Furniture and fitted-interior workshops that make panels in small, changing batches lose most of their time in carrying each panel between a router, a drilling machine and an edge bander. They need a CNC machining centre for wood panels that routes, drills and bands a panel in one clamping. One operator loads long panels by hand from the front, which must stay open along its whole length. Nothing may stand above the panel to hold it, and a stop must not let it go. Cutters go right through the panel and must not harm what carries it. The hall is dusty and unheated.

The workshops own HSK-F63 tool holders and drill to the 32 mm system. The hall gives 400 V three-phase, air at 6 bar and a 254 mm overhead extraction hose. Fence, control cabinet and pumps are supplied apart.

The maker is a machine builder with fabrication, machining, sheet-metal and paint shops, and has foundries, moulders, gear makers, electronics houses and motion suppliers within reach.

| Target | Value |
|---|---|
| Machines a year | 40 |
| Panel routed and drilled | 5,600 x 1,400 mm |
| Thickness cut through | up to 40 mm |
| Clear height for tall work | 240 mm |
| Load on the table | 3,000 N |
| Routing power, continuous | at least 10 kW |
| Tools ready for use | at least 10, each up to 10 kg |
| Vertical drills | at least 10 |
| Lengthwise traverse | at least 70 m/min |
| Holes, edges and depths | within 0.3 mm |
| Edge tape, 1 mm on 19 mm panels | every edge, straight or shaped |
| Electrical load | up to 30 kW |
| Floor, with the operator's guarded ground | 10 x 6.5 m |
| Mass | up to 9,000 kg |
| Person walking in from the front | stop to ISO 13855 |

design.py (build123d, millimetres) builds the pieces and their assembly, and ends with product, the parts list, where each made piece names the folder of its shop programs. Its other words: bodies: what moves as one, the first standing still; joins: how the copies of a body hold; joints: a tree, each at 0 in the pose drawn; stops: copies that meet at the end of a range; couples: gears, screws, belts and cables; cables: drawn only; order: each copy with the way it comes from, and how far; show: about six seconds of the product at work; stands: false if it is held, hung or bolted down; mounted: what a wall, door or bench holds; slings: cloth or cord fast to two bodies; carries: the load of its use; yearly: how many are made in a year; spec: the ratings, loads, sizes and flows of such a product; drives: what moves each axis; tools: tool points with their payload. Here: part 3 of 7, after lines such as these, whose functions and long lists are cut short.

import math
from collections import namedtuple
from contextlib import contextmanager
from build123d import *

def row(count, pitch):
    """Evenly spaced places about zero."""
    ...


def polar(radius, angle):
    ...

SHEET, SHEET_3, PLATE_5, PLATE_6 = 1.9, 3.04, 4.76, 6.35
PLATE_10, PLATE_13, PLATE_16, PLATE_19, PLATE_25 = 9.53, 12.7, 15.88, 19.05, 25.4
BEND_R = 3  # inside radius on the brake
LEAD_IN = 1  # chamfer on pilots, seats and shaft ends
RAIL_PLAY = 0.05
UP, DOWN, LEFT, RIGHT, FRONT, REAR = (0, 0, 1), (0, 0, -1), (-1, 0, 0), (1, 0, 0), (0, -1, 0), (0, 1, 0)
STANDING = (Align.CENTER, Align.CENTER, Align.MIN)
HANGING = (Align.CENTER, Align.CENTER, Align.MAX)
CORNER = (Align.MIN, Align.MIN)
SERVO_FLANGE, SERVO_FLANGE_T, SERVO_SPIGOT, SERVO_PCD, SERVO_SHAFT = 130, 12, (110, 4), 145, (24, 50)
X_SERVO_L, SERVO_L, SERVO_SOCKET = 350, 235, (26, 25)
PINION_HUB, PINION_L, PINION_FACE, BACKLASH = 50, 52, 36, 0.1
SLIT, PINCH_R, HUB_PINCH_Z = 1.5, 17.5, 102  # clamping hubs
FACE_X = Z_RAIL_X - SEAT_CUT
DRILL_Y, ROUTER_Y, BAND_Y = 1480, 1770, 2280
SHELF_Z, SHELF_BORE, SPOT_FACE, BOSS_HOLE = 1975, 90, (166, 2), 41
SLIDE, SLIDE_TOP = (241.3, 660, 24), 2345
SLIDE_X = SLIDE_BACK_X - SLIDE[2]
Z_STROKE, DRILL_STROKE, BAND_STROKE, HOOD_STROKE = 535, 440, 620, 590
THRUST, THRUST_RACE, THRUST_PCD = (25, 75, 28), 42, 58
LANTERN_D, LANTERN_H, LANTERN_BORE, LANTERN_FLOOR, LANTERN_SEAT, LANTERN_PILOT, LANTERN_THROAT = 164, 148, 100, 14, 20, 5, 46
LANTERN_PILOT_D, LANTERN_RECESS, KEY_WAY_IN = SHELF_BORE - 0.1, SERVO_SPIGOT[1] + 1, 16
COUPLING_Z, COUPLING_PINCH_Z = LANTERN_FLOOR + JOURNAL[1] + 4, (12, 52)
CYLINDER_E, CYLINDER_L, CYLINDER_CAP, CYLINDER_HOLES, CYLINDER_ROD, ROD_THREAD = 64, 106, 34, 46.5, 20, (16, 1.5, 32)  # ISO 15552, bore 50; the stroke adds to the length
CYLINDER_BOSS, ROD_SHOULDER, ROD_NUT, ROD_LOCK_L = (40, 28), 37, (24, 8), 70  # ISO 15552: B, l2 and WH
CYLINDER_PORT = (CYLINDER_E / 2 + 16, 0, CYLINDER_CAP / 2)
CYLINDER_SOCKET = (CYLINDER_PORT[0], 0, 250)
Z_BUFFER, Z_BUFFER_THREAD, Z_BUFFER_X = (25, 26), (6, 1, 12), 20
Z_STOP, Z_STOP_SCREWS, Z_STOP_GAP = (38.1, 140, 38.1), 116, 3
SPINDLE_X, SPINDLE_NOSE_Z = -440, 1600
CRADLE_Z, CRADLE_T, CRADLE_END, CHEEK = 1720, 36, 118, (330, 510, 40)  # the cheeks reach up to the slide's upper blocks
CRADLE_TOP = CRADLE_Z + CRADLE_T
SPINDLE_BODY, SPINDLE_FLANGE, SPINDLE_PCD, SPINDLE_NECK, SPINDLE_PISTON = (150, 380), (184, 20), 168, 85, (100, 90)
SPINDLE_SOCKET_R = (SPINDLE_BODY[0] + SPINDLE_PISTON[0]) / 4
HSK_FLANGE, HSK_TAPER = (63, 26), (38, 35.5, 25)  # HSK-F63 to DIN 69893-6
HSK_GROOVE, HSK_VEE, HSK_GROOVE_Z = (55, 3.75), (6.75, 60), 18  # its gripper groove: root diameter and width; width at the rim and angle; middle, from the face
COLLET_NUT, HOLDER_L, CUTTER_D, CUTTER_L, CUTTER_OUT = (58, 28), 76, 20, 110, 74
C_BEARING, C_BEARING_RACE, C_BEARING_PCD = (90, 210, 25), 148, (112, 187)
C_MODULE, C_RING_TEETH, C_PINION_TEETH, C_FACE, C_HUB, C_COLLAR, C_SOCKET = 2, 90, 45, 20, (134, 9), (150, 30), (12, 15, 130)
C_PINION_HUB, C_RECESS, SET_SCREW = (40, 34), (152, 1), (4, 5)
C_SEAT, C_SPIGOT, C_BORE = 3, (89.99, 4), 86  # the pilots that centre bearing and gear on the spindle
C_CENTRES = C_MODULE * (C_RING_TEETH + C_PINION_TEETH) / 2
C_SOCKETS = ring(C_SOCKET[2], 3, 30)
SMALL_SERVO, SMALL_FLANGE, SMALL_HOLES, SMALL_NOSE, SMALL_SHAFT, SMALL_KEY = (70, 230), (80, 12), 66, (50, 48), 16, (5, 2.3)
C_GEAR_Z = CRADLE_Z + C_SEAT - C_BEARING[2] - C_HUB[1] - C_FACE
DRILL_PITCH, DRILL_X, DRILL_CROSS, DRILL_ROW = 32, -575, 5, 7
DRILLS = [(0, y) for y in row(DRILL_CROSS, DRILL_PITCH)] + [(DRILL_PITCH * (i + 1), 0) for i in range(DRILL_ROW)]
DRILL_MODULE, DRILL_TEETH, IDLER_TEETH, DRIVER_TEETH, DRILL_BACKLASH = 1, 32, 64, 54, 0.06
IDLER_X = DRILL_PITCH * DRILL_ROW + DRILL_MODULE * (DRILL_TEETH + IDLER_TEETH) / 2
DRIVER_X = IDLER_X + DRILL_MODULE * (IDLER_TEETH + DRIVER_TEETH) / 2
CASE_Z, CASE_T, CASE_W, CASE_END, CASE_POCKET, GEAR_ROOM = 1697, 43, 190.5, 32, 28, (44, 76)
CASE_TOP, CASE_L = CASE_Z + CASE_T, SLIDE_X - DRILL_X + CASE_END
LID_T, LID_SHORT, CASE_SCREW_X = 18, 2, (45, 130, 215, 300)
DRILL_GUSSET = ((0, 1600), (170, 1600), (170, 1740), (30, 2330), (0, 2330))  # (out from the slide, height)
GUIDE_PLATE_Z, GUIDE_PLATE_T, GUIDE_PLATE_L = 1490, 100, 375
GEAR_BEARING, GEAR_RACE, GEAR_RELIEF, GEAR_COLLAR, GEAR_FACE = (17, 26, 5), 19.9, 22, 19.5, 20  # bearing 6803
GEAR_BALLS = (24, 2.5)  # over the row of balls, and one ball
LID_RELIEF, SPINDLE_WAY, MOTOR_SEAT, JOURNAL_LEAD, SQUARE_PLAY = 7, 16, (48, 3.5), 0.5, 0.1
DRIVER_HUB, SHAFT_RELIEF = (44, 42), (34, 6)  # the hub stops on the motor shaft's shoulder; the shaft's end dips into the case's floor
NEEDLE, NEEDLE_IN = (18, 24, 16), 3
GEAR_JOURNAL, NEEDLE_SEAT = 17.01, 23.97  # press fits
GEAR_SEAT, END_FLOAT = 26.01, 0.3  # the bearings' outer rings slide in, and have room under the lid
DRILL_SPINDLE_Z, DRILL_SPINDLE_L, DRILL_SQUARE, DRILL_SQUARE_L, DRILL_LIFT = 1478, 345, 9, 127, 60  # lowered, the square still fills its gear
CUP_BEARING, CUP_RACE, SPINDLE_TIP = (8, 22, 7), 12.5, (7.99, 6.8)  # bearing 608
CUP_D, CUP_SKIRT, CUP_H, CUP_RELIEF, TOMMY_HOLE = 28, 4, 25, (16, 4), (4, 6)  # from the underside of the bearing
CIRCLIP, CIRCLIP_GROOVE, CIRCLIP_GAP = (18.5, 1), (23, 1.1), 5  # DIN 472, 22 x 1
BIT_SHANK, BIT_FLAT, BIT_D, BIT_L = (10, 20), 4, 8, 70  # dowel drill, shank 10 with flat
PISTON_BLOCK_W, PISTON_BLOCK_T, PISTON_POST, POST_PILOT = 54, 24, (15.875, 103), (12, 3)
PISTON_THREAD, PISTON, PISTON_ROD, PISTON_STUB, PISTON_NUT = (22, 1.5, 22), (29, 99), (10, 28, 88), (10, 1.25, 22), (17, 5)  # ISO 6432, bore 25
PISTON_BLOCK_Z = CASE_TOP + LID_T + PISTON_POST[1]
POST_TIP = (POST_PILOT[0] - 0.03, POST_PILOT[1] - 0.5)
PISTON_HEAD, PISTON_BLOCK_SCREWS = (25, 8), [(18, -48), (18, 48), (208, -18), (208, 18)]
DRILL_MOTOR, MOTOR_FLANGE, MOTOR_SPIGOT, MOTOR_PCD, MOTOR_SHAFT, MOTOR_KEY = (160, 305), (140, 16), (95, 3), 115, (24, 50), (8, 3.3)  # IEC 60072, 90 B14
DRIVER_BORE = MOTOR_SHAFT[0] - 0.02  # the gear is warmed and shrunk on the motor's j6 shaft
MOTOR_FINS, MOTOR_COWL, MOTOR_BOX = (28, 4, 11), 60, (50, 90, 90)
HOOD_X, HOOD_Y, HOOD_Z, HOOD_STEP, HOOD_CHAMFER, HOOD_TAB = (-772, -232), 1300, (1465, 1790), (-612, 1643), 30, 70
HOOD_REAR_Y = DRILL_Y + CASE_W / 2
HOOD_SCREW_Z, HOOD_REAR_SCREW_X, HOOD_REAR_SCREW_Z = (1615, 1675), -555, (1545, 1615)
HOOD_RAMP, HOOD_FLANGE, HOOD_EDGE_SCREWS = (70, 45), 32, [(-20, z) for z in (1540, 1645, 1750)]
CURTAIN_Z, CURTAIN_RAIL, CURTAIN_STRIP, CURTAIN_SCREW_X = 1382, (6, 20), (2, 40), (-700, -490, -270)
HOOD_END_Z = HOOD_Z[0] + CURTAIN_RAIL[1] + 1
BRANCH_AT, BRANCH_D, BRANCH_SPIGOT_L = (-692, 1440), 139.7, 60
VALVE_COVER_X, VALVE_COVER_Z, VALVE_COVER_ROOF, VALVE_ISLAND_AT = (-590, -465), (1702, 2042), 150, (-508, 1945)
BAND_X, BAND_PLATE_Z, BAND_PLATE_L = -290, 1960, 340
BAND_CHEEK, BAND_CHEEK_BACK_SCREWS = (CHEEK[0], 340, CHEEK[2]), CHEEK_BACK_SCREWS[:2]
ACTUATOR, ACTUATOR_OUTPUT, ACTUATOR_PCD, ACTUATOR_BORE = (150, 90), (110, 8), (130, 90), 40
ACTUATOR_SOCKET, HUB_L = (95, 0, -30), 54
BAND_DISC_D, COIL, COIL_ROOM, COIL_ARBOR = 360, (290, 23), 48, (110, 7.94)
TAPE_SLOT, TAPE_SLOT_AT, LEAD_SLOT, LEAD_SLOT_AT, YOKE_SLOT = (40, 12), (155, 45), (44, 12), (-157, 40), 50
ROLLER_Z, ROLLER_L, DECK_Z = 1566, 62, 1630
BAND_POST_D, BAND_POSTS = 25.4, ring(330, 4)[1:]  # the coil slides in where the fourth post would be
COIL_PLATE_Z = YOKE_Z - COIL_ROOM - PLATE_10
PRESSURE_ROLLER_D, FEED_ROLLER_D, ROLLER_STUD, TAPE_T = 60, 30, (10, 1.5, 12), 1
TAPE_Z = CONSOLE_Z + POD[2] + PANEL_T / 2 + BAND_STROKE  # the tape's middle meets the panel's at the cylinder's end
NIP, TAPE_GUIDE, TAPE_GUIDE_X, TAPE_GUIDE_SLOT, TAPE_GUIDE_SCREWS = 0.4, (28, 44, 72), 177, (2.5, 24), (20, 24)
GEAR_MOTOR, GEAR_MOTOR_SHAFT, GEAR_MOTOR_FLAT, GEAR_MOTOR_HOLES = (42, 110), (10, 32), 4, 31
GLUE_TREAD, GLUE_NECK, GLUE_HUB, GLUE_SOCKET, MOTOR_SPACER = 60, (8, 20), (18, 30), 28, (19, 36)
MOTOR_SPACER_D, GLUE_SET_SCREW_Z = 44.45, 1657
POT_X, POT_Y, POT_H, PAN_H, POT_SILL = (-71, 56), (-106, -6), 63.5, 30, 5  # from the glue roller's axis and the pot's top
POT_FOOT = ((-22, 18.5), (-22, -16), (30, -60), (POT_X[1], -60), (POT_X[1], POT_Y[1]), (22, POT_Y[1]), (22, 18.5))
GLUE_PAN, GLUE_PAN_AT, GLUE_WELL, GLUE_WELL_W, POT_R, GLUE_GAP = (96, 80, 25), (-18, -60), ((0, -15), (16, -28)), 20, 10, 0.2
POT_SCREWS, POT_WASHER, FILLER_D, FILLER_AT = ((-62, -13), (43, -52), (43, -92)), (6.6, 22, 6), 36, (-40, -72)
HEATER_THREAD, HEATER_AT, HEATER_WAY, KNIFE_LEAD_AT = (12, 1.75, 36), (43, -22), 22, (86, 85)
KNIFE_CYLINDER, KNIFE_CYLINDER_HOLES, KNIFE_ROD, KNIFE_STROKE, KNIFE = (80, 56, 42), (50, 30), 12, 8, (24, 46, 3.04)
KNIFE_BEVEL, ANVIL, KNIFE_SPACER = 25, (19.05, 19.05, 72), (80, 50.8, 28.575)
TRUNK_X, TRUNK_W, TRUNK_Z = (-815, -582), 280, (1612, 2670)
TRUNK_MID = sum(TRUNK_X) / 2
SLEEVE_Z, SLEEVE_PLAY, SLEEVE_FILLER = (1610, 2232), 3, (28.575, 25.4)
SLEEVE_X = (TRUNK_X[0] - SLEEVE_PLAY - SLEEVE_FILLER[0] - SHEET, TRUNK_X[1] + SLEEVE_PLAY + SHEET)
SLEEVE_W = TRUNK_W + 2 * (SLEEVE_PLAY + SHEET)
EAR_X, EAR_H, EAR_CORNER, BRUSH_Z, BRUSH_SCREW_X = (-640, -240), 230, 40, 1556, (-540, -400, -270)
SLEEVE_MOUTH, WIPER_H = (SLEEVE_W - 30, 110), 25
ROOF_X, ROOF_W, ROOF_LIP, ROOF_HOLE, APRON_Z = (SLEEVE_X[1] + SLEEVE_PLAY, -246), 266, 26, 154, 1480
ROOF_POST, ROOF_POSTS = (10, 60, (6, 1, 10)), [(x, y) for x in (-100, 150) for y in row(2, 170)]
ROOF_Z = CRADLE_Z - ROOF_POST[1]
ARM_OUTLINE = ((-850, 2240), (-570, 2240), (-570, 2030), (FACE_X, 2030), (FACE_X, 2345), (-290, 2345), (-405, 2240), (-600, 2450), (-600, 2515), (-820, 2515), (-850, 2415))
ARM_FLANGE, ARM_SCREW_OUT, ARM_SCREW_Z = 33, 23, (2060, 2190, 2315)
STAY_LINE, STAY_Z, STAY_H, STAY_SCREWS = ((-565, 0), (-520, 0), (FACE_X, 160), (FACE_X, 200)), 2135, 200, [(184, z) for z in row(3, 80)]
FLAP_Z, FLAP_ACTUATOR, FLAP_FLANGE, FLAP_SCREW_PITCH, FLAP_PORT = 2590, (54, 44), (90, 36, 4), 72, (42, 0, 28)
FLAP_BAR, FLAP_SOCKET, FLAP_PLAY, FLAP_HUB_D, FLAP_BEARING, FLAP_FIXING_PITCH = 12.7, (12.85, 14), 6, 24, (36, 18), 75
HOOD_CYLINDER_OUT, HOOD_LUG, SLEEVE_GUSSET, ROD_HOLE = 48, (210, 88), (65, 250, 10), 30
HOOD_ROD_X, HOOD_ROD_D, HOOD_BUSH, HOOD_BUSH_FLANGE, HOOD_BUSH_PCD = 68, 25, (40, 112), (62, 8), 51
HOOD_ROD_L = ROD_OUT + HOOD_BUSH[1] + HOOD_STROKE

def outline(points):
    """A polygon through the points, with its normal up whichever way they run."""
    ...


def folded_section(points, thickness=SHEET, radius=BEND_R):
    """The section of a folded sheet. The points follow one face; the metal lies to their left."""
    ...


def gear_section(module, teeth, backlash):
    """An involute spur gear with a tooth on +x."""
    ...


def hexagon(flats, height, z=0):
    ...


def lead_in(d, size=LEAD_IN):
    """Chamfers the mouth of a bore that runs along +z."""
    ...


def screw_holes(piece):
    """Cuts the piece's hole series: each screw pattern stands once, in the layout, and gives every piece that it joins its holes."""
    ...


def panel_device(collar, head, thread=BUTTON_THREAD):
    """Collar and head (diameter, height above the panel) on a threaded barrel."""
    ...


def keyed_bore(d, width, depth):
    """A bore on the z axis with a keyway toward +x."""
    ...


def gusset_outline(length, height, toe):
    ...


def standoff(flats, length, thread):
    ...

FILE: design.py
def make_lantern():
    """Holds the screw's bearing and the motor on one axis."""
    pilot, seat, spigot, shoulder = LANTERN_PILOT_D / 2, THRUST[1] / 2, SERVO_SPIGOT[0] / 2, LANTERN_FLOOR + LANTERN_SEAT
    recess = LANTERN_H - LANTERN_RECESS
    section = [(LANTERN_THROAT / 2, -LANTERN_PILOT), (pilot - LEAD_IN, -LANTERN_PILOT), (pilot, LEAD_IN - LANTERN_PILOT), (pilot, 0),
               (LANTERN_D / 2, 0), (LANTERN_D / 2, LANTERN_H), (spigot + LEAD_IN, LANTERN_H), (spigot, LANTERN_H - LEAD_IN), (spigot, recess),
               (LANTERN_BORE / 2, recess), (LANTERN_BORE / 2, shoulder), (seat + LEAD_IN, shoulder), (seat, shoulder - LEAD_IN),
               (seat, LANTERN_FLOOR), (LANTERN_THROAT / 2, LANTERN_FLOOR)]
    with BuildPart() as lantern:
        revolve(Plane.XZ * outline(section))
        with Locations([facing((PINCH_R, 0, COUPLING_Z + z), REAR) for z in COUPLING_PINCH_Z]):
            Cylinder(KEY_WAY_IN / 2, LANTERN_D, align=STANDING, mode=Mode.SUBTRACT)  # ways in for the coupling's screws
        screw_holes("Lantern")
    return lantern.part


def cylinder_barrel(stroke, lock=0):
    """Stands on its rod-end cap, or on a rod lock of that length; the rod points down through the centring boss."""
    top = lock + CYLINDER_L + stroke
    with BuildPart() as barrel:
        with BuildSketch():
            RectangleRounded(CYLINDER_E - 4, CYLINDER_E - 4, 14)
        extrude(amount=top)
        for z, length in ((0, lock + CYLINDER_CAP), (top - CYLINDER_CAP, CYLINDER_CAP)):
            with BuildSketch(Plane.XY.offset(z)):
                RectangleRounded(CYLINDER_E, CYLINDER_E, 6)
            extrude(amount=length)
        Cylinder(CYLINDER_BOSS[0] / 2, CYLINDER_BOSS[1], align=HANGING)
        levels = {CYLINDER_PORT[2], lock + CYLINDER_PORT[2], lock + CYLINDER_SOCKET[2], top - CYLINDER_PORT[2]}
        with Locations([facing((0, 0, z), RIGHT) for z in sorted(levels)]):
            Cylinder(8, CYLINDER_PORT[0], align=STANDING)  # push-in fittings, and the socket of the two end switches
        with Locations((0, 0, top - CYLINDER_CAP)):
            Cylinder(CYLINDER_ROD / 2 + 0.03, top, align=HANGING, mode=Mode.SUBTRACT)
    return barrel.part


def cylinder_rod(stroke, lock=0):
    with Locations((0, 0, -ROD_SHOULDER)):
        Cylinder(CYLINDER_ROD / 2, ROD_SHOULDER + lock + CYLINDER_L + stroke - CYLINDER_CAP - 1, align=STANDING)
        Cylinder(ROD_THREAD[0] / 2, ROD_THREAD[2], align=HANGING)


def make_air_cylinder():
    """Its stroke is the hood's, so that the end cushion brakes the hood; the balance cylinders are of the same kind."""
    with BuildPart() as barrel:
        add(cylinder_barrel(HOOD_STROKE))
        screw_holes("Air cylinder")
    return barrel.part


def make_air_cylinder_rod():
    with BuildPart() as rod:
        cylinder_rod(HOOD_STROKE)
    return rod.part


def make_locking_cylinder():
    """Springs clamp its rod, and air frees it."""
    with BuildPart() as barrel:
        add(cylinder_barrel(BAND_STROKE, ROD_LOCK_L))
        screw_holes("Locking cylinder")
    return barrel.part


def make_locking_cylinder_rod():
    with BuildPart() as rod:
        cylinder_rod(BAND_STROKE, ROD_LOCK_L)
    return rod.part


def make_rod_nut():
    with BuildPart() as nut:
        hexagon(*ROD_NUT)
        Hole(ROD_THREAD[0] / 2)
    return nut.part


def make_z_stop():
    """Bridges a slot of the carriage's face, and catches the slide's bracket before the nut can leave its screw."""
    with BuildPart() as stop:
        Box(*Z_STOP, align=(Align.MIN, Align.CENTER, Align.MAX))
        screw_holes("Z stop")
    return stop.part


def make_z_buffer():
    with BuildPart() as buffer:
        Cylinder(Z_BUFFER[0] / 2, Z_BUFFER[1], align=STANDING)
        Cylinder(Z_BUFFER_THREAD[0] / 2, Z_BUFFER_THREAD[2], align=HANGING)
    return buffer.part


# ---------------------------------------------------------------- router spindle and C axis

def make_cradle_plate():
    """Spindle above, C bearing in its seat below; the recess clears the bearing's inner ring."""
    with BuildPart() as plate:
        with Locations((-CRADLE_END, 0)):
            Box(CRADLE_END + SLIDE_X - SPINDLE_X, SLIDE[0], CRADLE_T, align=(Align.MIN, Align.CENTER, Align.MIN))
        for x, d in ((0, SPINDLE_NECK), (C_CENTRES, SMALL_NOSE[0])):
            with Locations((x, 0, CRADLE_T)):
                CounterSinkHole(d / 2, d / 2 + LEAD_IN, counter_sink_angle=90)
        Cylinder(C_BEARING[1] / 2, C_SEAT, align=STANDING, mode=Mode.SUBTRACT)
        lead_in(C_BEARING[1], JOURNAL_LEAD)
        Cylinder(C_RECESS[0] / 2, C_SEAT + C_RECESS[1], align=STANDING, mode=Mode.SUBTRACT)
        screw_holes("Cradle plate")
    return plate.part


def make_cradle_cheek():
    with BuildPart() as cheek:
        extrude(gusset_outline(*CHEEK), amount=PLATE_19 / 2, both=True)
        screw_holes("Cradle cheek")
    return cheek.part


def make_spindle_motor():
    with BuildPart() as case:
        Cylinder(SPINDLE_FLANGE[0] / 2, SPINDLE_FLANGE[1], align=STANDING)
        Cylinder(SPINDLE_BODY[0] / 2, SPINDLE_BODY[1], align=STANDING)
        Cylinder(SPINDLE_PISTON[0] / 2, SPINDLE_BODY[1] + SPINDLE_PISTON[1], align=STANDING)
        Cylinder(8, SPINDLE_BODY[1] + SPINDLE_PISTON[1] + SERVO_SOCKET[1], align=STANDING)  # fitting of the piston that frees the tool
        with PolarLocations(SPINDLE_SOCKET_R, 3, -45, 135):
            Cylinder(11, SPINDLE_BODY[1] + SERVO_SOCKET[1], align=STANDING)  # sockets for water, power and water
        Cylinder(SPINDLE_NECK / 2 - 0.01, CRADLE_TOP - SPINDLE_NOSE_Z - 4, align=HANGING)
        Cylinder(HSK_FLANGE[0] / 2 + 0.03, SPINDLE_BODY[1], mode=Mode.SUBTRACT)
        screw_holes("Spindle motor")
    return case.part


def make_spindle_shaft():
    with BuildPart() as shaft:
        with Locations((0, 0, SPINDLE_NOSE_Z - CRADLE_TOP)):
            Cylinder(HSK_FLANGE[0] / 2, CRADLE_TOP - SPINDLE_NOSE_Z + SPINDLE_BODY[1] / 2 - 1, align=STANDING)
            Cone(HSK_TAPER[0] / 2, HSK_TAPER[1] / 2, HSK_TAPER[2], align=STANDING, mode=Mode.SUBTRACT)
    return shaft.part


def hsk_shank():
    """Hollow taper and grooved flange; the face that seats on the spindle is z = 0."""
    (root, width), (mouth, angle), rim = HSK_GROOVE, HSK_VEE, HSK_FLANGE[0] / 2
    flank = [(root / 2, width / 2), (rim - (mouth - width) / 2 / math.tan(math.radians(angle / 2)), width / 2), (rim, mouth / 2)]
    with BuildPart() as shank:
        Cone(HSK_TAPER[0] / 2, HSK_TAPER[1] / 2, HSK_TAPER[2], align=STANDING)
        Hole(HSK_TAPER[1] / 2 - 4.5)
        Cylinder(rim, HSK_FLANGE[1], align=HANGING)
        revolve(Plane.XZ * Pos(0, -HSK_GROOVE_Z) * outline(flank + [(r, -z) for r, z in flank[::-1]]), mode=Mode.SUBTRACT)
    return shank.part


def make_tool_holder():
    with BuildPart() as holder:
        add(hsk_shank())
        with Locations((0, 0, -HOLDER_L)):
            Cylinder(HSK_GROOVE[0] / 2 - 4, HOLDER_L - HSK_FLANGE[1], align=STANDING)
            Cylinder(COLLET_NUT[0] / 2, COLLET_NUT[1], align=STANDING)
            Cylinder(CUTTER_D / 2, CUTTER_L - CUTTER_OUT, align=STANDING, mode=Mode.SUBTRACT)
    return holder.part


def make_router_cutter():
    with BuildPart() as cutter:
        Cylinder(CUTTER_D / 2, CUTTER_L, align=STANDING)
        with PolarLocations(CUTTER_D / 6, 2):
            Box(CUTTER_D, CUTTER_D, CUTTER_L / 2, align=(Align.MIN,) * 3, mode=Mode.SUBTRACT)
    return cutter.part


def make_c_outer_ring():
    with BuildPart() as race:
        Cylinder(C_BEARING[1] / 2 - 0.01, C_BEARING[2], align=HANGING)
        Hole(C_BEARING_RACE / 2 + 0.03)
        screw_holes("C outer ring")
    return race.part


def make_c_inner_ring():
    with BuildPart() as race:
        Cylinder(C_BEARING_RACE / 2, C_BEARING[2], align=HANGING)
        Hole(C_BEARING[0] / 2)
        screw_holes("C inner ring")
    return race.part


def make_c_ring():
    """Turns round the spindle's nose; an angle head's torque pin enters one of its sockets."""
    with BuildPart() as gear:
        extrude(gear_section(C_MODULE, C_RING_TEETH, BACKLASH), amount=C_FACE)
        Cylinder(C_HUB[0] / 2, C_FACE + C_HUB[1], align=STANDING)
        Cylinder(C_SPIGOT[0] / 2, C_FACE + C_HUB[1] + C_SPIGOT[1], align=STANDING)
        chamfer(gear.edges().sort_by(Axis.Z)[-1], JOURNAL_LEAD)
        Cylinder(C_COLLAR[0] / 2, C_COLLAR[1], align=HANGING)
        Hole(C_BORE / 2)
        with Locations([(x, y, -C_COLLAR[1]) for x, y in C_SOCKETS]):
            lead_in(C_SOCKET[0])
        screw_holes("C ring")
    return gear.part


def make_c_pinion():
    with BuildPart() as pinion:
        extrude(gear_section(C_MODULE, C_PINION_TEETH, BACKLASH), amount=C_FACE)
        Cylinder(C_PINION_HUB[0] / 2, C_PINION_HUB[1], align=STANDING)
        keyed_bore(SMALL_SHAFT, *SMALL_KEY)
        with Locations((0, 0, C_PINION_HUB[1])):
            CounterSinkHole(SMALL_SHAFT / 2, SMALL_SHAFT / 2 + LEAD_IN, counter_sink_angle=90)
        screw_holes("C pinion")
    return pinion.part


def make_c_servo():
    with BuildPart() as case:
        Box(SMALL_FLANGE[0], *SMALL_FLANGE, align=STANDING)
        Cylinder(SMALL_SERVO[0] / 2, SMALL_SERVO[1], align=STANDING)
        Cylinder(11, SMALL_SERVO[1] + SERVO_SOCKET[1], align=STANDING)  # plug socket
        Cylinder(SMALL_NOSE[0] / 2 - 0.01, SMALL_NOSE[1], align=HANGING)
        Cylinder(SMALL_SHAFT / 2 + 0.03, 2 * SMALL_NOSE[1], mode=Mode.SUBTRACT)
        screw_holes("C servo")
    return case.part


def make_c_servo_shaft():
    with BuildPart() as shaft:
        with Locations((0, 0, C_GEAR_Z - CRADLE_TOP)):
            Cylinder(SMALL_SHAFT / 2, CRADLE_TOP - C_GEAR_Z + SMALL_NOSE[1] - 1, align=STANDING)
            Box(SMALL_SHAFT / 2 + SMALL_KEY[1] - 0.3, SMALL_KEY[0], C_PINION_HUB[1], align=(Align.MIN, Align.CENTER, Align.MIN))
    return shaft.part


def make_set_screw():
    with BuildPart() as screw:
        Cylinder(SET_SCREW[0] / 2, SET_SCREW[1], align=HANGING)
        with BuildSketch():
            RegularPolygon(SET_SCREW[0] / 4, 6, major_radius=False)
        extrude(amount=-2, mode=Mode.SUBTRACT)
    return screw.part


# ---------------------------------------------------------------- drill block

def drill_plate(length, thickness):
    """A plate of the drill block; the origin is under the spindle at the T's crossing."""
    with Locations((-CASE_END, 0)):
        Box(length, CASE_W, thickness, align=(Align.MIN, Align.CENTER, Align.MIN))


def tee(width):
    with BuildSketch() as shape:
        SlotCenterToCenter((DRILL_CROSS - 1) * DRILL_PITCH, width, rotation=90)
        with Locations((DRILL_ROW * DRILL_PITCH / 2, 0)):
            SlotCenterToCenter(DRILL_ROW * DRILL_PITCH, width)
        fillet(shape.vertices().sort_by_distance((width / 2, 0, 0))[:2], 12)
    return shape.sketch


def gear_room():
    with BuildSketch() as room:
        add(tee(GEAR_ROOM[0]))
        with Locations(((IDLER_X + DRIVER_X) / 2, 0)):
            SlotCenterToCenter(DRIVER_X - IDLER_X, GEAR_ROOM[1])
    return room.sketch


def bearing_seat(depth):
    Cylinder(GEAR_SEAT / 2, depth, align=STANDING, mode=Mode.SUBTRACT)
    Cylinder(GEAR_RELIEF / 2, LID_RELIEF, align=STANDING, mode=Mode.SUBTRACT)
    lead_in(GEAR_SEAT, JOURNAL_LEAD)


def make_gear_case():
    """Packed with grease; the sealed bearings close the spindles' ways."""
    floor = CASE_T - CASE_POCKET
    with BuildPart() as case:
        drill_plate(CASE_L, CASE_T)
        extrude(Pos(Z=CASE_T) * gear_room(), amount=-CASE_POCKET, mode=Mode.SUBTRACT)
        with Locations([facing((x, y, floor), DOWN) for x, y in (*DRILLS, (IDLER_X, 0))]):
            bearing_seat(GEAR_BEARING[2])
        with Locations(DRILLS):
            Hole(GEAR_RELIEF / 2)
        with Locations((DRIVER_X, 0, floor)):
            Hole(SHAFT_RELIEF[0] / 2, SHAFT_RELIEF[1])
        screw_holes("Gear case")
    return case.part


def make_gear_lid():
    with BuildPart() as lid:
        drill_plate(CASE_L - LID_SHORT, LID_T)
        with Locations(*DRILLS, (IDLER_X, 0)):
            bearing_seat(GEAR_BEARING[2] + END_FLOAT)
        with Locations(DRILLS):
            Hole(SPINDLE_WAY / 2)
        with Locations([(x, y, LID_T) for x, y in PISTON_BLOCK_SCREWS]):
            Hole(POST_PILOT[0] / 2, POST_PILOT[1])
        with Locations((DRIVER_X, 0, LID_T)):
            CounterBoreHole(MOTOR_SEAT[0] / 2, MOTOR_SPIGOT[0] / 2, MOTOR_SEAT[1])
        screw_holes("Gear lid")
    return lid.part


def make_guide_plate():
    """Each spindle runs in a needle bearing at either end of its bore."""
    with BuildPart() as plate:
        drill_plate(GUIDE_PLATE_L, GUIDE_PLATE_T)
        with Locations([(x, y, GUIDE_PLATE_T) for x, y in DRILLS]):
            CounterSinkHole(NEEDLE_SEAT / 2, NEEDLE_SEAT / 2 + LEAD_IN, counter_sink_angle=90)
        with Locations(DRILLS):
            lead_in(NEEDLE_SEAT)
        screw_holes("Guide plate")
    return plate.part


def make_drill_cheek():
    with BuildPart() as cheek:
        Box(GUIDE_PLATE_L, CASE_Z - GUIDE_PLATE_Z - GUIDE_PLATE_T, PLATE_19)
        screw_holes("Drill cheek")
    return cheek.part


def make_drill_gusset():
    """Braces the gear case against the whole height of the slide. Its origin is its lower corner on the slide."""
    with BuildPart() as gusset:
        extrude(outline((out, z - DRILL_GUSSET[0][1]) for out, z in DRILL_GUSSET), amount=PLATE_19 / 2, both=True)
        screw_holes("Drill gusset")
    return gusset.part


def make_piston_block():
    with BuildPart() as block:
        extrude(tee(PISTON_BLOCK_W), amount=PISTON_BLOCK_T)
        with Locations(PISTON_BLOCK_SCREWS):
            Hole(POST_PILOT[0] / 2, POST_PILOT[1])
        screw_holes("Piston block")
    return block.part


def make_piston_post():
    """Its two pilots put the piston block over the spindles."""
    with BuildPart() as post:
        Cylinder(POST_TIP[0] / 2, PISTON_POST[1] + 2 * POST_TIP[1])
        chamfer(post.edges().filter_by(GeomType.CIRCLE), JOURNAL_LEAD)
        Cylinder(PISTON_POST[0] / 2, PISTON_POST[1])
        screw_holes("Piston post")
    return post.part


def journalled_gear(teeth):
    """Teeth between two collars and two bearing journals, about the middle of the face."""
    extrude(gear_section(DRILL_MODULE, teeth, DRILL_BACKLASH), amount=GEAR_FACE / 2, both=True)
    Cylinder(GEAR_COLLAR / 2, CASE_POCKET)
    r, end = GEAR_JOURNAL / 2, CASE_POCKET / 2 + GEAR_BEARING[2]
    revolve(Plane.XZ * outline([(0, -end), (r - JOURNAL_LEAD, -end), (r, JOURNAL_LEAD - end), (r, end - JOURNAL_LEAD), (r - JOURNAL_LEAD, end), (0, end)]))

def make_drill_gear():
    with BuildPart() as gear:
        journalled_gear(DRILL_TEETH)
        Box(DRILL_SQUARE, DRILL_SQUARE, 2 * CASE_POCKET, mode=Mode.SUBTRACT)
    return gear.part


def make_idler_gear():
    with BuildPart() as gear:
        journalled_gear(IDLER_TEETH)
    return gear.part


def make_driver_gear():
    with BuildPart() as gear:
        extrude(gear_section(DRILL_MODULE, DRIVER_TEETH, DRILL_BACKLASH), amount=GEAR_FACE)
        Cylinder(DRIVER_HUB[0] / 2, DRIVER_HUB[1], align=STANDING)
        keyed_bore(DRIVER_BORE, *MOTOR_KEY)
        with Locations((0, 0, DRIVER_HUB[1])):
            CounterSinkHole(DRIVER_BORE / 2, DRIVER_BORE / 2 + LEAD_IN, counter_sink_angle=90)
    return gear.part


def make_gear_bearing_outer():
    """Sealed on both sides."""
    with BuildPart() as race:
        Cylinder(GEAR_BEARING[1] / 2, GEAR_BEARING[2], align=STANDING)
        Hole(GEAR_RACE / 2 + 0.03)
        with Locations((0, 0, GEAR_BEARING[2] / 2)):
            Cylinder(GEAR_BALLS[0] / 2 + 0.03, GEAR_BALLS[1] + 0.06, mode=Mode.SUBTRACT)
    return race.part


def make_gear_bearing_inner():
    with BuildPart() as race:
        Cylinder(GEAR_RACE / 2, GEAR_BEARING[2], align=STANDING)
        with Locations((0, 0, GEAR_BEARING[2] / 2)):
            Cylinder(GEAR_BALLS[0] / 2, GEAR_BALLS[1])
        Hole(GEAR_BEARING[0] / 2)
    return race.part


def make_needle_bearing():
    with BuildPart() as cup:
        Cylinder(NEEDLE[1] / 2, NEEDLE[2], align=STANDING)
        Hole(NEEDLE[0] / 2 + 0.02)
    return cup.part


def make_drill_spindle():
    """Its square slides in its gear and its tip hangs in the thrust cup's bearing; the nose takes a 10 mm drill shank."""
    with BuildPart() as spindle:
        Cylinder(SPINDLE_TIP[0] / 2, DRILL_SPINDLE_L + SPINDLE_TIP[1], align=STANDING)
        chamfer(spindle.edges().sort_by(Axis.Z)[-1], JOURNAL_LEAD)
        Cylinder(NEEDLE[0] / 2, DRILL_SPINDLE_L - DRILL_SQUARE_L, align=STANDING)
        Box(DRILL_SQUARE - SQUARE_PLAY, DRILL_SQUARE - SQUARE_PLAY, DRILL_SPINDLE_L, align=STANDING)
        Cylinder(BIT_SHANK[0] / 2, BIT_SHANK[1], align=STANDING, mode=Mode.SUBTRACT)
        screw_holes("Drill spindle")
    return spindle.part


def make_thrust_cup():
    """Screws onto a cylinder's rod and passes its thrust to the turning spindle. The origin is the underside of its bearing."""
    with BuildPart() as cup:
        with Locations((0, 0, -CUP_SKIRT)):
            Cylinder(CUP_D / 2, CUP_SKIRT + CUP_H, align=STANDING)
            Cylinder(CUP_BEARING[1] / 2, CUP_SKIRT + CUP_BEARING[2], align=STANDING, mode=Mode.SUBTRACT)
            lead_in(CUP_BEARING[1], JOURNAL_LEAD)
        Cylinder(CUP_RELIEF[0] / 2, CUP_BEARING[2] + CUP_RELIEF[1], align=STANDING, mode=Mode.SUBTRACT)
        Cylinder(CIRCLIP_GROOVE[0] / 2, CIRCLIP_GROOVE[1], align=HANGING, mode=Mode.SUBTRACT)
        screw_holes("Thrust cup")
    return cup.part


def make_cup_bearing_outer():
    with BuildPart() as race:
        Cylinder(CUP_BEARING[1] / 2, CUP_BEARING[2], align=STANDING)
        Hole(CUP_RACE / 2 + 0.03)
    return race.part


def make_cup_bearing_inner():
    with BuildPart() as race:
        Cylinder(CUP_RACE / 2, CUP_BEARING[2], align=STANDING)
        Hole(CUP_BEARING[0] / 2)
    return race.part


def make_circlip():
    with BuildPart() as clip:
        with BuildSketch():
            Circle(CIRCLIP_GROOVE[0] / 2)
            Circle(CIRCLIP[0] / 2, mode=Mode.SUBTRACT)
            Rectangle(CIRCLIP_GAP, CIRCLIP_GROOVE[0], align=(Align.CENTER, Align.MAX), mode=Mode.SUBTRACT)
        extrude(amount=-CIRCLIP[1])
    return clip.part


def make_drill_bit():
    with BuildPart() as bit:
        with Locations((0, 0, BIT_SHANK[1])):
            Cylinder(BIT_SHANK[0] / 2 - 0.01, BIT_SHANK[1] + 6, align=HANGING)
            Cylinder(BIT_D / 2 - 0.01, BIT_L, align=HANGING)
        chamfer(bit.edges().sort_by(Axis.Z)[0], 3.5)
        chamfer(bit.edges().sort_by(Axis.Z)[-1], LEAD_IN)
        with Locations((BIT_FLAT, 0)):
            Box(2, *BIT_SHANK, align=(Align.MIN, Align.CENTER, Align.MIN), mode=Mode.SUBTRACT)
    return bit.part


def make_drill_cylinder():
    with BuildPart() as barrel:
        panel_device(PISTON, (9, PISTON[1] + 12), PISTON_THREAD)
        with Locations((0, 0, PISTON_ROD[2])):
            Cylinder(PISTON_HEAD[0] / 2 + 0.03, PISTON_HEAD[1] + DRILL_LIFT, align=HANGING, mode=Mode.SUBTRACT)
            Cylinder(PISTON_ROD[0] / 2 + 0.03, 2 * PISTON[1], align=HANGING, mode=Mode.SUBTRACT)
    return barrel.part


def make_drill_cylinder_rod():
    """Its origin is the cylinder's."""
    d, out, inside = PISTON_ROD
    with BuildPart() as rod:
        with Locations((0, 0, -out)):
            Cylinder(d / 2, out + inside, align=STANDING)
            Cylinder(PISTON_STUB[0] / 2, PISTON_STUB[2], align=HANGING)
            with GridLocations(d, 1, 2, 1):
                Box(1, d, 5, align=STANDING, mode=Mode.SUBTRACT)  # spanner flats
        with Locations((0, 0, inside)):
            Cylinder(PISTON_HEAD[0] / 2, PISTON_HEAD[1], align=HANGING)
        hexagon(*PISTON_NUT, DRILL_SPINDLE_Z + DRILL_SPINDLE_L + CUP_H - PISTON_BLOCK_Z - PISTON_BLOCK_T)
    return rod.part


def make_drill_motor():
    radius, (fins, fin_w, fin_h) = DRILL_MOTOR[0] / 2, MOTOR_FINS
    with BuildPart() as case:
        Cylinder(MOTOR_FLANGE[0] / 2, MOTOR_FLANGE[1], align=STANDING)
        Cylinder(MOTOR_SPIGOT[0] / 2 - 0.01, MOTOR_SPIGOT[1], align=HANGING)
        Cylinder(MOTOR_SPIGOT[0] / 2 - 8, MOTOR_SPIGOT[1], align=HANGING, mode=Mode.SUBTRACT)
        with BuildSketch(Plane.XY.offset(MOTOR_FLANGE[1])):
            Circle(radius - fin_h)
            with PolarLocations(radius - fin_h, fins):
                Rectangle(2 * fin_h - 1, fin_w)
        extrude(amount=DRILL_MOTOR[1] - MOTOR_COWL)
        with Locations((0, 0, DRILL_MOTOR[1])):
            Cylinder(radius, MOTOR_COWL, align=HANGING)
        fillet(case.edges().sort_by(Axis.Z)[-1], 18)
        with Locations((radius + 10, 0, DRILL_MOTOR[1] / 2)):
            Box(*MOTOR_BOX)
        Cylinder(MOTOR_SHAFT[0] / 2 + 2.03, DRILL_MOTOR[1], mode=Mode.SUBTRACT)
        screw_holes("Drill motor")
    return case.part


def make_drill_motor_shaft():
    with BuildPart() as shaft:
        Cylinder(MOTOR_SHAFT[0] / 2 + 2, DRILL_MOTOR[1] / 2, align=STANDING)
        Cylinder(MOTOR_SHAFT[0] / 2, MOTOR_SHAFT[1], align=HANGING)
        with Locations((0, 0, -MOTOR_SHAFT[1] / 2)):
            Box(MOTOR_SHAFT[0] / 2 + MOTOR_KEY[1] - 0.3, MOTOR_KEY[0], MOTOR_SHAFT[1] - 10, align=(Align.MIN, Align.CENTER, Align.CENTER))
    return shaft.part


def make_drill_hood_front():
    """Its origin is its lower right corner."""
    with BuildPart() as hood:
        Box(HOOD_X[1] - HOOD_STEP[0], SHEET, HOOD_Z[1] - HOOD_Z[0], align=(Align.MAX, Align.MIN, Align.MIN))
        screw_holes("Drill hood front")
    return hood.part


def make_drill_hood_end():
    """The right-hand wall, with a flange behind the front and a tab on the gusset."""
    depth = DRILL_Y - CASE_W / 2 - PLATE_19 - HOOD_Y - 2 * SHEET
    with BuildPart() as hood:
        extrude(folded_section([(-HOOD_FLANGE, 0), (0, 0), (0, depth), (HOOD_TAB, depth)]), amount=HOOD_Z[1] - HOOD_END_Z)
        screw_holes("Drill hood end")
    return hood.part


def make_drill_hood_side():
    """The low part under the hose; its front rises to the seam."""
    depth, seam, height = HOOD_REAR_Y - HOOD_Y + SHEET, HOOD_STEP[0] - HOOD_X[0], HOOD_STEP[1] - HOOD_Z[0]
    folds = [(HOOD_REAR_SCREW_X - HOOD_X[0] + 25, depth), (0, depth), (0, HOOD_CHAMFER), (HOOD_CHAMFER, 0), (seam, 0)]
    with BuildPart() as hood:
        extrude(folded_section(folds), amount=height)
        extrude(Plane.XZ * outline([(seam - HOOD_RAMP[0], height), (seam, height), (seam, height + HOOD_RAMP[1])]), amount=-SHEET)
        screw_holes("Drill hood side")
    return hood.part


def make_drill_hood_roof():
    with BuildPart() as roof:
        with BuildSketch() as plan:
            with Locations((0, SHEET)):
                Rectangle(HOOD_STEP[0] - HOOD_X[0], HOOD_REAR_Y - HOOD_Y, align=CORNER)
            chamfer(plan.vertices().sort_by_distance((0, 0, 0))[0], HOOD_CHAMFER - SHEET)
            with Locations((BRANCH_AT[0] - HOOD_X[0], BRANCH_AT[1] - HOOD_Y)):
                Circle(BRANCH_D / 2 - SHEET, mode=Mode.SUBTRACT)
        extrude(amount=SHEET)
    return roof.part


def make_hose_spigot():
    with BuildPart() as spigot:
        Cylinder(BRANCH_D / 2, BRANCH_SPIGOT_L, align=STANDING)
        Hole(BRANCH_D / 2 - SHEET)
    return spigot.part


def strip_curtain(length, drop):
    """Strips that hang from a clamp rail along +x; the rail's underside is z = 0 and its back y = 0."""
    with BuildPart() as curtain:
        Box(length, *CURTAIN_RAIL, align=(Align.MIN,) * 3)
        count = round(length / CURTAIN_STRIP[1])
        with Locations([(length / 2 + x, 0) for x in row(count, length / count)]):
            Box(length / count - 1, CURTAIN_STRIP[0], drop, align=(Align.CENTER, Align.MIN, Align.MAX))
    return curtain.part


def make_drill_curtain():
    """Closed all round; it reaches the panel when the drills are at dowel depth."""
    inset, drop = HOOD_CHAMFER + 2, HOOD_Z[0] - CURTAIN_Z
    length, depth = HOOD_X[1] - HOOD_X[0] - SHEET, HOOD_REAR_Y - HOOD_Y - 3 * BEND_R
    corners = [Vector(*p) for p in ((inset, 0), (length, 0), (length, depth), (0, depth), (0, inset))]
    with BuildPart() as curtain:
        for k, (start, end) in enumerate(zip(corners, corners[1:])):
            add(Pos(start) * Rot(Z=90 * k) * strip_curtain((end - start).length, drop))
        extrude(outline([(inset, 0), (inset, CURTAIN_RAIL[0]), (CURTAIN_RAIL[0], inset), (0, inset)]), amount=CURTAIN_RAIL[1])
        screw_holes("Drill curtain")
    return curtain.part


def make_valve_cover():
    height = VALVE_COVER_Z[1] - VALVE_COVER_Z[0]
    with BuildPart() as cover:
        section = folded_section([(0, 0), (0, height), (VALVE_COVER_ROOF, height)], PLATE_5, 5)
        extrude(Plane.YZ * section, amount=(VALVE_COVER_X[1] - VALVE_COVER_X[0]) / 2, both=True)
        screw_holes("Valve cover")
    return cover.part


# ---------------------------------------------------------------- banding unit

def make_band_plate():
    with BuildPart() as plate:
        with BuildSketch():
            with Locations((SLIDE_X - BAND_X, 0)):
                Rectangle(BAND_PLATE_L, SLIDE[0], align=(Align.MAX, Align.CENTER))
            Circle(ACTUATOR_BORE / 2, mode=Mode.SUBTRACT)
        extrude(amount=CRADLE_T)
        screw_holes("Band plate")
    return plate.part


def make_band_cheek():
    with BuildPart() as cheek:
        extrude(gusset_outline(*BAND_CHEEK), amount=PLATE_19 / 2, both=True)
        screw_holes("Band cheek")
    return cheek.part


def make_rotary_actuator():
    with BuildPart() as case:
        Cylinder(ACTUATOR[0] / 2, ACTUATOR[1], align=HANGING)
        with Locations(facing(ACTUATOR_SOCKET, LEFT)):
            Cylinder(11, ACTUATOR_SOCKET[0], align=STANDING)  # plug socket
        with Locations(facing((0, 0, -ACTUATOR[1]), DOWN)):
            CounterBoreHole(ACTUATOR_BORE / 2, ACTUATOR_OUTPUT[0] / 2 + 0.03, 25.1)
        screw_holes("Rotary actuator")
    return case.part


def make_rotary_actuator_flange():
    with BuildPart() as flange:
        with Locations((0, 0, -ACTUATOR[1] - ACTUATOR_OUTPUT[1])):
            Cylinder(ACTUATOR_OUTPUT[0] / 2, ACTUATOR_OUTPUT[1] + 25, align=STANDING)
        Hole(ACTUATOR_BORE / 2)
        screw_holes("Rotary actuator flange")
    return flange.part


def make_spacer_hub():
    with BuildPart() as hub:
        Cylinder(ACTUATOR_OUTPUT[0] / 2, HUB_L, align=STANDING)
        Hole(ACTUATOR_BORE / 2)
        chamfer(hub.edges().filter_by(GeomType.CIRCLE), LEAD_IN)
        screw_holes("Spacer hub")
    return hub.part


def make_band_yoke():
    """Hangs the unit from the actuator by its rim, so that nothing passes through the coil; the leads leave by its slot."""
    with BuildPart() as yoke:
        with BuildSketch():
            Circle(BAND_DISC_D / 2)
            SlotCenterPoint((-YOKE_SLOT / 2, 0), (0, 0), ACTUATOR_BORE, mode=Mode.SUBTRACT)
        extrude(amount=PLATE_13)
        screw_holes("Band yoke")
    return yoke.part


def make_coil_spacer():
    with BuildPart() as spacer:
        Cylinder(BAND_POST_D / 2, COIL_ROOM, align=STANDING)
        screw_holes("Coil spacer")
    return spacer.part


def make_coil_plate():
    """Carries the tape, which twists down through one slot to the feed rollers; the leads pass through the other."""
    with BuildPart() as plate:
        with BuildSketch():
            Circle(BAND_DISC_D / 2)
            with Locations(polar(*TAPE_SLOT_AT)):
                SlotOverall(*TAPE_SLOT, rotation=TAPE_SLOT_AT[1] + 90, mode=Mode.SUBTRACT)
            with Locations(LEAD_SLOT_AT):
                SlotOverall(*LEAD_SLOT, rotation=90, mode=Mode.SUBTRACT)
        extrude(amount=PLATE_10)
        screw_holes("Coil plate")
    return plate.part


def make_coil_arbor():
    """Low enough for a coil to be slid in over it."""
    with BuildPart() as arbor:
        Cylinder(COIL_ARBOR[0] / 2, COIL_ARBOR[1], align=STANDING)
        screw_holes("Coil arbor")
    return arbor.part


def make_tape_coil():
    with BuildPart() as coil:
        Cylinder(COIL[0] / 2, COIL[1], align=STANDING)
        Hole(COIL_ARBOR[0] / 2 + 0.5)
    return coil.part


def make_band_post():
    with BuildPart() as post:
        Cylinder(BAND_POST_D / 2, COIL_PLATE_Z - DECK_Z - PLATE_13, align=STANDING)
        screw_holes("Band post")
    return post.part


def make_band_deck():
    with BuildPart() as deck:
        Cylinder(BAND_DISC_D / 2, PLATE_13, align=STANDING)
        screw_holes("Band deck")
    return deck.part


def roller_stud():
    Cylinder(8, ROLLER_L + 2, align=STANDING)
    Cylinder(ROLLER_STUD[0] / 2, ROLLER_STUD[2], align=HANGING)


def make_pressure_roller_stud():
    with BuildPart() as stud:
        roller_stud()
    return stud.part


def make_pressure_roller():
    with BuildPart() as roller:
        with Locations((0, 0, 2)):
            Cylinder(PRESSURE_ROLLER_D / 2, ROLLER_L, align=STANDING)
        Hole(8.03)
    return roller.part


def make_pinch_roller_stud():
    with BuildPart() as stud:
        roller_stud()
    return stud.part


def make_pinch_roller():
    with BuildPart() as roller:
        with Locations((0, 0, 2)):
            Cylinder(FEED_ROLLER_D / 2, ROLLER_L, align=STANDING)
        Hole(8.03)
    return roller.part


def make_driven_roller():
    """Feeds the tape."""
    with BuildPart() as roller:
        Cylinder(FEED_ROLLER_D / 2, ROLLER_L, align=STANDING)
        chamfer(roller.edges().filter_by(GeomType.CIRCLE), LEAD_IN)
        Hole(GEAR_MOTOR_SHAFT[0] / 2)
        screw_holes("Driven roller")
    return roller.part


def make_glue_roller():
    """Its thin stainless neck passes only 5 W of the melt's heat to the motor."""
    with BuildPart() as roller:
        Cylinder(FEED_ROLLER_D / 2, GLUE_TREAD, align=STANDING)
        Cylinder(GLUE_NECK[0] / 2, GLUE_TREAD + GLUE_NECK[1], align=STANDING)
        with Locations((0, 0, GLUE_TREAD + GLUE_NECK[1] + GLUE_HUB[1])):
            Cylinder(GLUE_HUB[0] / 2, GLUE_HUB[1], align=HANGING)
            Hole(GEAR_MOTOR_SHAFT[0] / 2, GLUE_SOCKET)
        screw_holes("Glue roller")
    return roller.part


def make_motor_spacer():
    with BuildPart() as spacer:
        Cylinder(MOTOR_SPACER_D / 2, MOTOR_SPACER[1], align=STANDING)
        screw_holes("Motor spacer")
    return spacer.part


def make_roller_motor():
    with BuildPart() as case:
        Cylinder(GEAR_MOTOR[0] / 2, GEAR_MOTOR[1], align=STANDING)
        Cylinder(GEAR_MOTOR_SHAFT[0] / 2 + 0.03, 31, align=STANDING, mode=Mode.SUBTRACT)
        screw_holes("Roller motor")
    return case.part


def make_roller_motor_shaft():
    with BuildPart() as shaft:
        with Locations((0, 0, -GEAR_MOTOR_SHAFT[1])):
            Cylinder(GEAR_MOTOR_SHAFT[0] / 2 - 0.01, GEAR_MOTOR_SHAFT[1] + 30, align=STANDING)
            with Locations((GEAR_MOTOR_FLAT, 0)):
                Box(2, 10, GEAR_MOTOR_SHAFT[1] - 10, align=(Align.MIN, Align.CENTER, Align.MIN), mode=Mode.SUBTRACT)
    return shaft.part


def pot_foot():
    """The part of the pot at the panel's level: it fits the wedge between tape and panel's edge."""
    with BuildSketch() as foot:
        add(outline(POT_FOOT))
        fillet(foot.vertices().sort_by_distance((*POT_FOOT[-2], 0))[0], POT_R)
    return foot.sketch


def glue_pan():
    with BuildSketch() as pan:
        with Locations(GLUE_PAN_AT):
            RectangleRounded(*GLUE_PAN[:2], POT_R)
    return pan.sketch


def glue_well():
    a, b = (Vector(*p) for p in GLUE_WELL)
    with BuildSketch() as well:
        SlotCenterPoint((a + b) / 2, a, GLUE_WELL_W)
    return well.sketch


def make_glue_pot():
    """The pan passes over the panel and holds the glue for one coil. The roller stands in a blind seat, closes the well
    and drags a film of melt out through the gap; the floor is closed, and runs out under the roller as a sill."""
    with BuildPart() as pot:
        extrude(pot_foot(), amount=-POT_H)
        with Locations((POT_X[0], POT_Y[1])):
            Box(POT_X[1] - POT_X[0], POT_Y[1] - POT_Y[0], PAN_H, align=(Align.MIN, Align.MAX, Align.MAX))
            Box(POT_X[1] - POT_X[0], FEED_ROLLER_D, POT_H - POT_SILL, align=(Align.MIN, Align.MIN, Align.MAX), mode=Mode.SUBTRACT)
        extrude(glue_pan(), amount=-GLUE_PAN[2], mode=Mode.SUBTRACT)
        extrude(glue_well(), amount=POT_SILL - POT_H, mode=Mode.SUBTRACT)
        Hole(FEED_ROLLER_D / 2 + GLUE_GAP, GLUE_TREAD + GLUE_GAP)
        screw_holes("Glue pot")
    return pot.part


def make_pot_washer():
    with BuildPart() as washer:
        Cylinder(POT_WASHER[1] / 2, POT_WASHER[2], align=STANDING)
        Hole(POT_WASHER[0] / 2)
    return washer.part


def make_tape_guide():
    """Its slot holds the tape at the panel's height ahead of the feed rollers."""
    flange, width, drop = TAPE_GUIDE
    with BuildPart() as guide:
        extrude(Plane.XZ * folded_section([(0, -drop), (0, 0), (-flange, 0)]), amount=width / 2, both=True)
        with BuildSketch(Plane.YZ):
            with Locations((0, TAPE_Z - DECK_Z)):
                RectangleRounded(*TAPE_GUIDE_SLOT, 0.5)
        extrude(amount=-SHEET, mode=Mode.SUBTRACT)
        screw_holes("Tape guide")
    return guide.part


def make_knife_spacer():
    with BuildPart() as spacer:
        Box(*KNIFE_SPACER, align=STANDING)
        screw_holes("Knife spacer")
    return spacer.part


def make_glue_heater():
    with BuildPart() as heater:
        panel_device((17, 8), (8, 18), HEATER_THREAD)
    return heater.part


def make_knife_cylinder():
    with BuildPart() as barrel:
        Box(*KNIFE_CYLINDER, align=(Align.CENTER, Align.MIN, Align.CENTER))
        Box(KNIFE_ROD + 0.1, 2 * KNIFE_CYLINDER[1] - 16, KNIFE_ROD + 0.1, mode=Mode.SUBTRACT)
        screw_holes("Knife cylinder")
    return barrel.part


def make_knife_rod():
    with BuildPart() as rod:
        Box(KNIFE_ROD, KNIFE_CYLINDER[1] - 9, KNIFE_ROD, align=(Align.CENTER, Align.MIN, Align.CENTER))
        Box(KNIFE_ROD, KNIFE[0] / 2, KNIFE[1] - 10, align=(Align.CENTER, Align.MAX, Align.CENTER))
        screw_holes("Knife rod")
    return rod.part


def make_knife():
    """The edge lies on x = 0."""
    with BuildPart() as knife:
        Box(*KNIFE, align=(Align.MIN, Align.CENTER, Align.MIN))
        bevel = [(0, 0), (KNIFE[2] / math.tan(math.radians(KNIFE_BEVEL)), KNIFE[2]), (0, KNIFE[2])]
        extrude(Plane.XZ * outline(bevel), amount=KNIFE[1], both=True, mode=Mode.SUBTRACT)
        screw_holes("Knife")
    return knife.part


def make_anvil():
    with BuildPart() as anvil:
        Box(*ANVIL, align=HANGING)
        screw_holes("Anvil")
    return anvil.part


# ---------------------------------------------------------------- extraction

def half_duct(width, depth):
    """Two walls of a rectangular duct; two such halves are welded corner to corner."""
    return folded_section([(-width / 2, depth / 2 - SHEET), (-width / 2, -depth / 2), (width / 2, -depth / 2)])


def make_trunk_half():
    with BuildPart() as half:
        extrude(half_duct(TRUNK_X[1] - TRUNK_X[0], TRUNK_W), amount=TRUNK_Z[1] - TRUNK_Z[0])
        with Locations(facing((TRUNK_X[0] - TRUNK_MID, 0, FLAP_Z - TRUNK_Z[0]), LEFT)):
            Hole(FLAP_HUB_D / 2 + 1)
        screw_holes("Trunk half")
    return half.part


def make_flap():
    """Shuts the trunk while the router rests, so that the drill hood has all the air."""
    with BuildPart() as flap:
        with BuildSketch():
            RectangleRounded(TRUNK_X[1] - TRUNK_X[0] - 2 * (SHEET + FLAP_PLAY), TRUNK_W - 2 * (SHEET + FLAP_PLAY), BEND_R)
        extrude(amount=-SHEET_3)
        screw_holes("Flap")
    return flap.part


def make_flap_spindle():
    with BuildPart() as spindle:
        Box(TRUNK_X[1] - TRUNK_X[0] + 2 * FLAP_SOCKET[1] - 1, FLAP_BAR, FLAP_BAR)
        screw_holes("Flap spindle")
    return spindle.part


def flap_hub(length, play=0, mode=Mode.ADD):
    """A hub with a collar that locates it in its housing."""
    Cylinder(FLAP_HUB_D / 2 + play, length, align=STANDING, mode=mode)
    with Locations((0, 0, length / 2)):
        Cylinder(FLAP_HUB_D / 2 + 3 + play, length / 2 + 2 * play, mode=mode)


def flap_housing(diameter, length):
    with BuildSketch() as flange:
        SlotOverall(*FLAP_FLANGE[:2], rotation=90)
    extrude(flange.sketch, amount=FLAP_FLANGE[2])
    Cylinder(diameter / 2, length, align=STANDING)
    flap_hub(length, 0.03, Mode.SUBTRACT)


def make_flap_actuator():
    with BuildPart() as housing:
        flap_housing(*FLAP_ACTUATOR)
        with Locations(facing(FLAP_PORT, RIGHT)):
            Cylinder(6, FLAP_PORT[0] - FLAP_ACTUATOR[0] / 2 + 2, align=HANGING)  # push-in fitting
        screw_holes("Flap actuator")
    return housing.part


def make_flap_actuator_hub():
    with BuildPart() as hub:
        flap_hub(FLAP_ACTUATOR[1])
        Box(FLAP_SOCKET[0], *FLAP_SOCKET, align=STANDING, mode=Mode.SUBTRACT)
    return hub.part


def make_flap_bearing():
    with BuildPart() as housing:
        flap_housing(*FLAP_BEARING)
        screw_holes("Flap bearing")
    return housing.part


def make_flap_bush():
    with BuildPart() as bush:
        flap_hub(FLAP_BEARING[1])
        Box(FLAP_SOCKET[0], *FLAP_SOCKET, align=STANDING, mode=Mode.SUBTRACT)
    return bush.part


def make_sleeve_half():
    with BuildPart() as half:
        extrude(half_duct(SLEEVE_X[1] - SLEEVE_X[0], SLEEVE_W), amount=SLEEVE_Z[1] - SLEEVE_Z[0])
    return half.part


def make_rear_sleeve_half():
    """Its mouth faces the cutter."""
    with BuildPart() as half:
        extrude(half_duct(SLEEVE_X[1] - SLEEVE_X[0], SLEEVE_W), amount=SLEEVE_Z[1] - SLEEVE_Z[0])
        Box(SLEEVE_X[1] - SLEEVE_X[0], *SLEEVE_MOUTH, align=(Align.MAX, Align.CENTER, Align.MIN), mode=Mode.SUBTRACT)
    return half.part


def make_hood_wiper():
    """A felt strip in the sleeve's top: it slides on the trunk and closes the gap."""
    with BuildPart() as wiper:
        with BuildSketch():
            RectangleRounded(TRUNK_X[1] - TRUNK_X[0] + 2 * SLEEVE_PLAY, TRUNK_W + 2 * SLEEVE_PLAY, BEND_R)
            Rectangle(TRUNK_X[1] - TRUNK_X[0], TRUNK_W, mode=Mode.SUBTRACT)
        extrude(amount=-WIPER_H)
    return wiper.part


def make_hood_roof():
    """Hangs under the cradle and closes the hood's top at any depth of cut. Its origin is on the spindle's axis."""
    left, right = (x - SPINDLE_X for x in ROOF_X)
    with BuildPart() as roof:
        extrude(Plane.XZ * folded_section([(right, -ROOF_LIP), (right, 0), (left, 0)]), amount=ROOF_W / 2, both=True)
        Hole(ROOF_HOLE / 2)
        screw_holes("Hood roof")
    return roof.part


def make_roof_standoff():
    with BuildPart() as post:
        standoff(*ROOF_POST)
        screw_holes("Roof standoff")
    return post.part


def make_hood_apron():
    with BuildPart() as apron:
        add(strip_curtain(ROOF_W, ROOF_Z - ROOF_LIP - APRON_Z))
        screw_holes("Hood apron")
    return apron.part


def make_sleeve_filler():
    with BuildPart() as bar:
        Box(SLEEVE_FILLER[0], SLEEVE_W - 2 * (SHEET + BEND_R), SLEEVE_FILLER[1], align=(Align.MIN, Align.CENTER, Align.MAX))
    return bar.part


def make_hood_ear():
    with BuildPart() as ear:
        with BuildSketch() as blank:
            Rectangle(EAR_X[1] - EAR_X[0], EAR_H, align=CORNER)
            chamfer(blank.vertices().group_by(Axis.X)[-1].sort_by(Axis.Y)[-1], EAR_CORNER)
        extrude(amount=SHEET / 2, both=True)
        screw_holes("Hood ear")
    return ear.part


def make_hood_brush():
    length = EAR_X[1] - SLEEVE_X[0]
    with BuildPart() as brush:
        with BuildSketch():
            Rectangle(length, SLEEVE_W, align=(Align.MAX, Align.CENTER))
            Rectangle(length - CURTAIN_RAIL[0], SLEEVE_W - 2 * CURTAIN_RAIL[0], align=(Align.MAX, Align.CENTER), mode=Mode.SUBTRACT)
        extrude(amount=BRUSH_Z - SLEEVE_Z[0])
        with Locations([(0, y) for y in row(2, SLEEVE_W - CURTAIN_RAIL[0])]):
            Box(EAR_X[1] - SLEEVE_X[1] - 5, *CURTAIN_RAIL, align=(Align.MAX, Align.CENTER, Align.MIN))
        screw_holes("Hood brush")
    return brush.part


def make_cylinder_lug():
    with BuildPart() as lug:
        with Locations((0, SHEET_3 - HOOD_CYLINDER_OUT)):
            Box(*HOOD_LUG, PLATE_10, align=(Align.CENTER, Align.MIN, Align.MAX))
        Hole(BOSS_HOLE / 2)
        screw_holes("Cylinder lug")
    return lug.part


def make_sleeve_lug():
    with BuildPart() as lug:
        with Locations((0, SLEEVE_PLAY + SHEET - HOOD_CYLINDER_OUT)):
            Box(HOOD_LUG[0], HOOD_LUG[1] - 18, PLATE_19, align=(Align.CENTER, Align.MIN, Align.MAX))
        screw_holes("Sleeve lug")
    return lug.part


def make_sleeve_gusset():
    with BuildPart() as gusset:
        extrude(gusset_outline(*SLEEVE_GUSSET), amount=PLATE_5 / 2, both=True)
    return gusset.part


def make_hood_rod():
    with BuildPart() as rod:
        Cylinder(HOOD_ROD_D / 2, HOOD_ROD_L, align=STANDING)
        chamfer(rod.edges().filter_by(GeomType.CIRCLE), LEAD_IN)
        screw_holes("Hood rod")
    return rod.part


def make_hood_bush():
    with BuildPart() as bush:
        Cylinder(HOOD_BUSH_FLANGE[0] / 2, HOOD_BUSH_FLANGE[1], align=STANDING)
        Cylinder(HOOD_BUSH[0] / 2, HOOD_BUSH[1], align=STANDING)
        Hole(HOOD_ROD_D / 2 + RAIL_PLAY)
        screw_holes("Hood bush")
    return bush.part


def trunk_arm():
    """Reaches from the carriage's face past the router slide; its inner face is y = 0 and its foot x = 0."""
    side = [(x - FACE_X, z - ARM_SCREW_Z[0]) for x, z in ARM_OUTLINE]
    with BuildPart() as arm:
        extrude(folded_section([(0, -ARM_FLANGE), (0, 0), (side[0][0], 0)], SHEET_3), amount=500, both=True)
        extrude(Plane.XZ * outline(side), amount=2 * ARM_FLANGE, both=True, mode=Mode.INTERSECT)
    return arm.part


def make_front_trunk_arm():
    with BuildPart() as arm:
        add(trunk_arm())
        screw_holes("Front trunk arm")
    return arm.part


def make_rear_trunk_arm():
    with BuildPart() as arm:
        add(trunk_arm())
        mirror(about=Plane.XZ, mode=Mode.REPLACE)
        screw_holes("Rear trunk arm")
    return arm.part


def make_trunk_stay():
    """Makes a triangle with the rear arm and the carriage's face, which holds the trunk along y."""
    with BuildPart() as stay:
        extrude(folded_section([(x - FACE_X, y) for x, y in STAY_LINE], SHEET_3), amount=STAY_H / 2, both=True)
        screw_holes("Trunk stay")
    return stay.part


def make_trunk_shroud():
    foot = Vector(*ARM_OUTLINE[0])
    with BuildPart() as shroud:
        section = folded_section([tuple(Vector(*ARM_OUTLINE[k]) - foot)[:2] for k in (-2, -1, 0)])
        extrude(Plane.XZ * section, amount=TRUNK_W / 2, both=True)
    return shroud.part
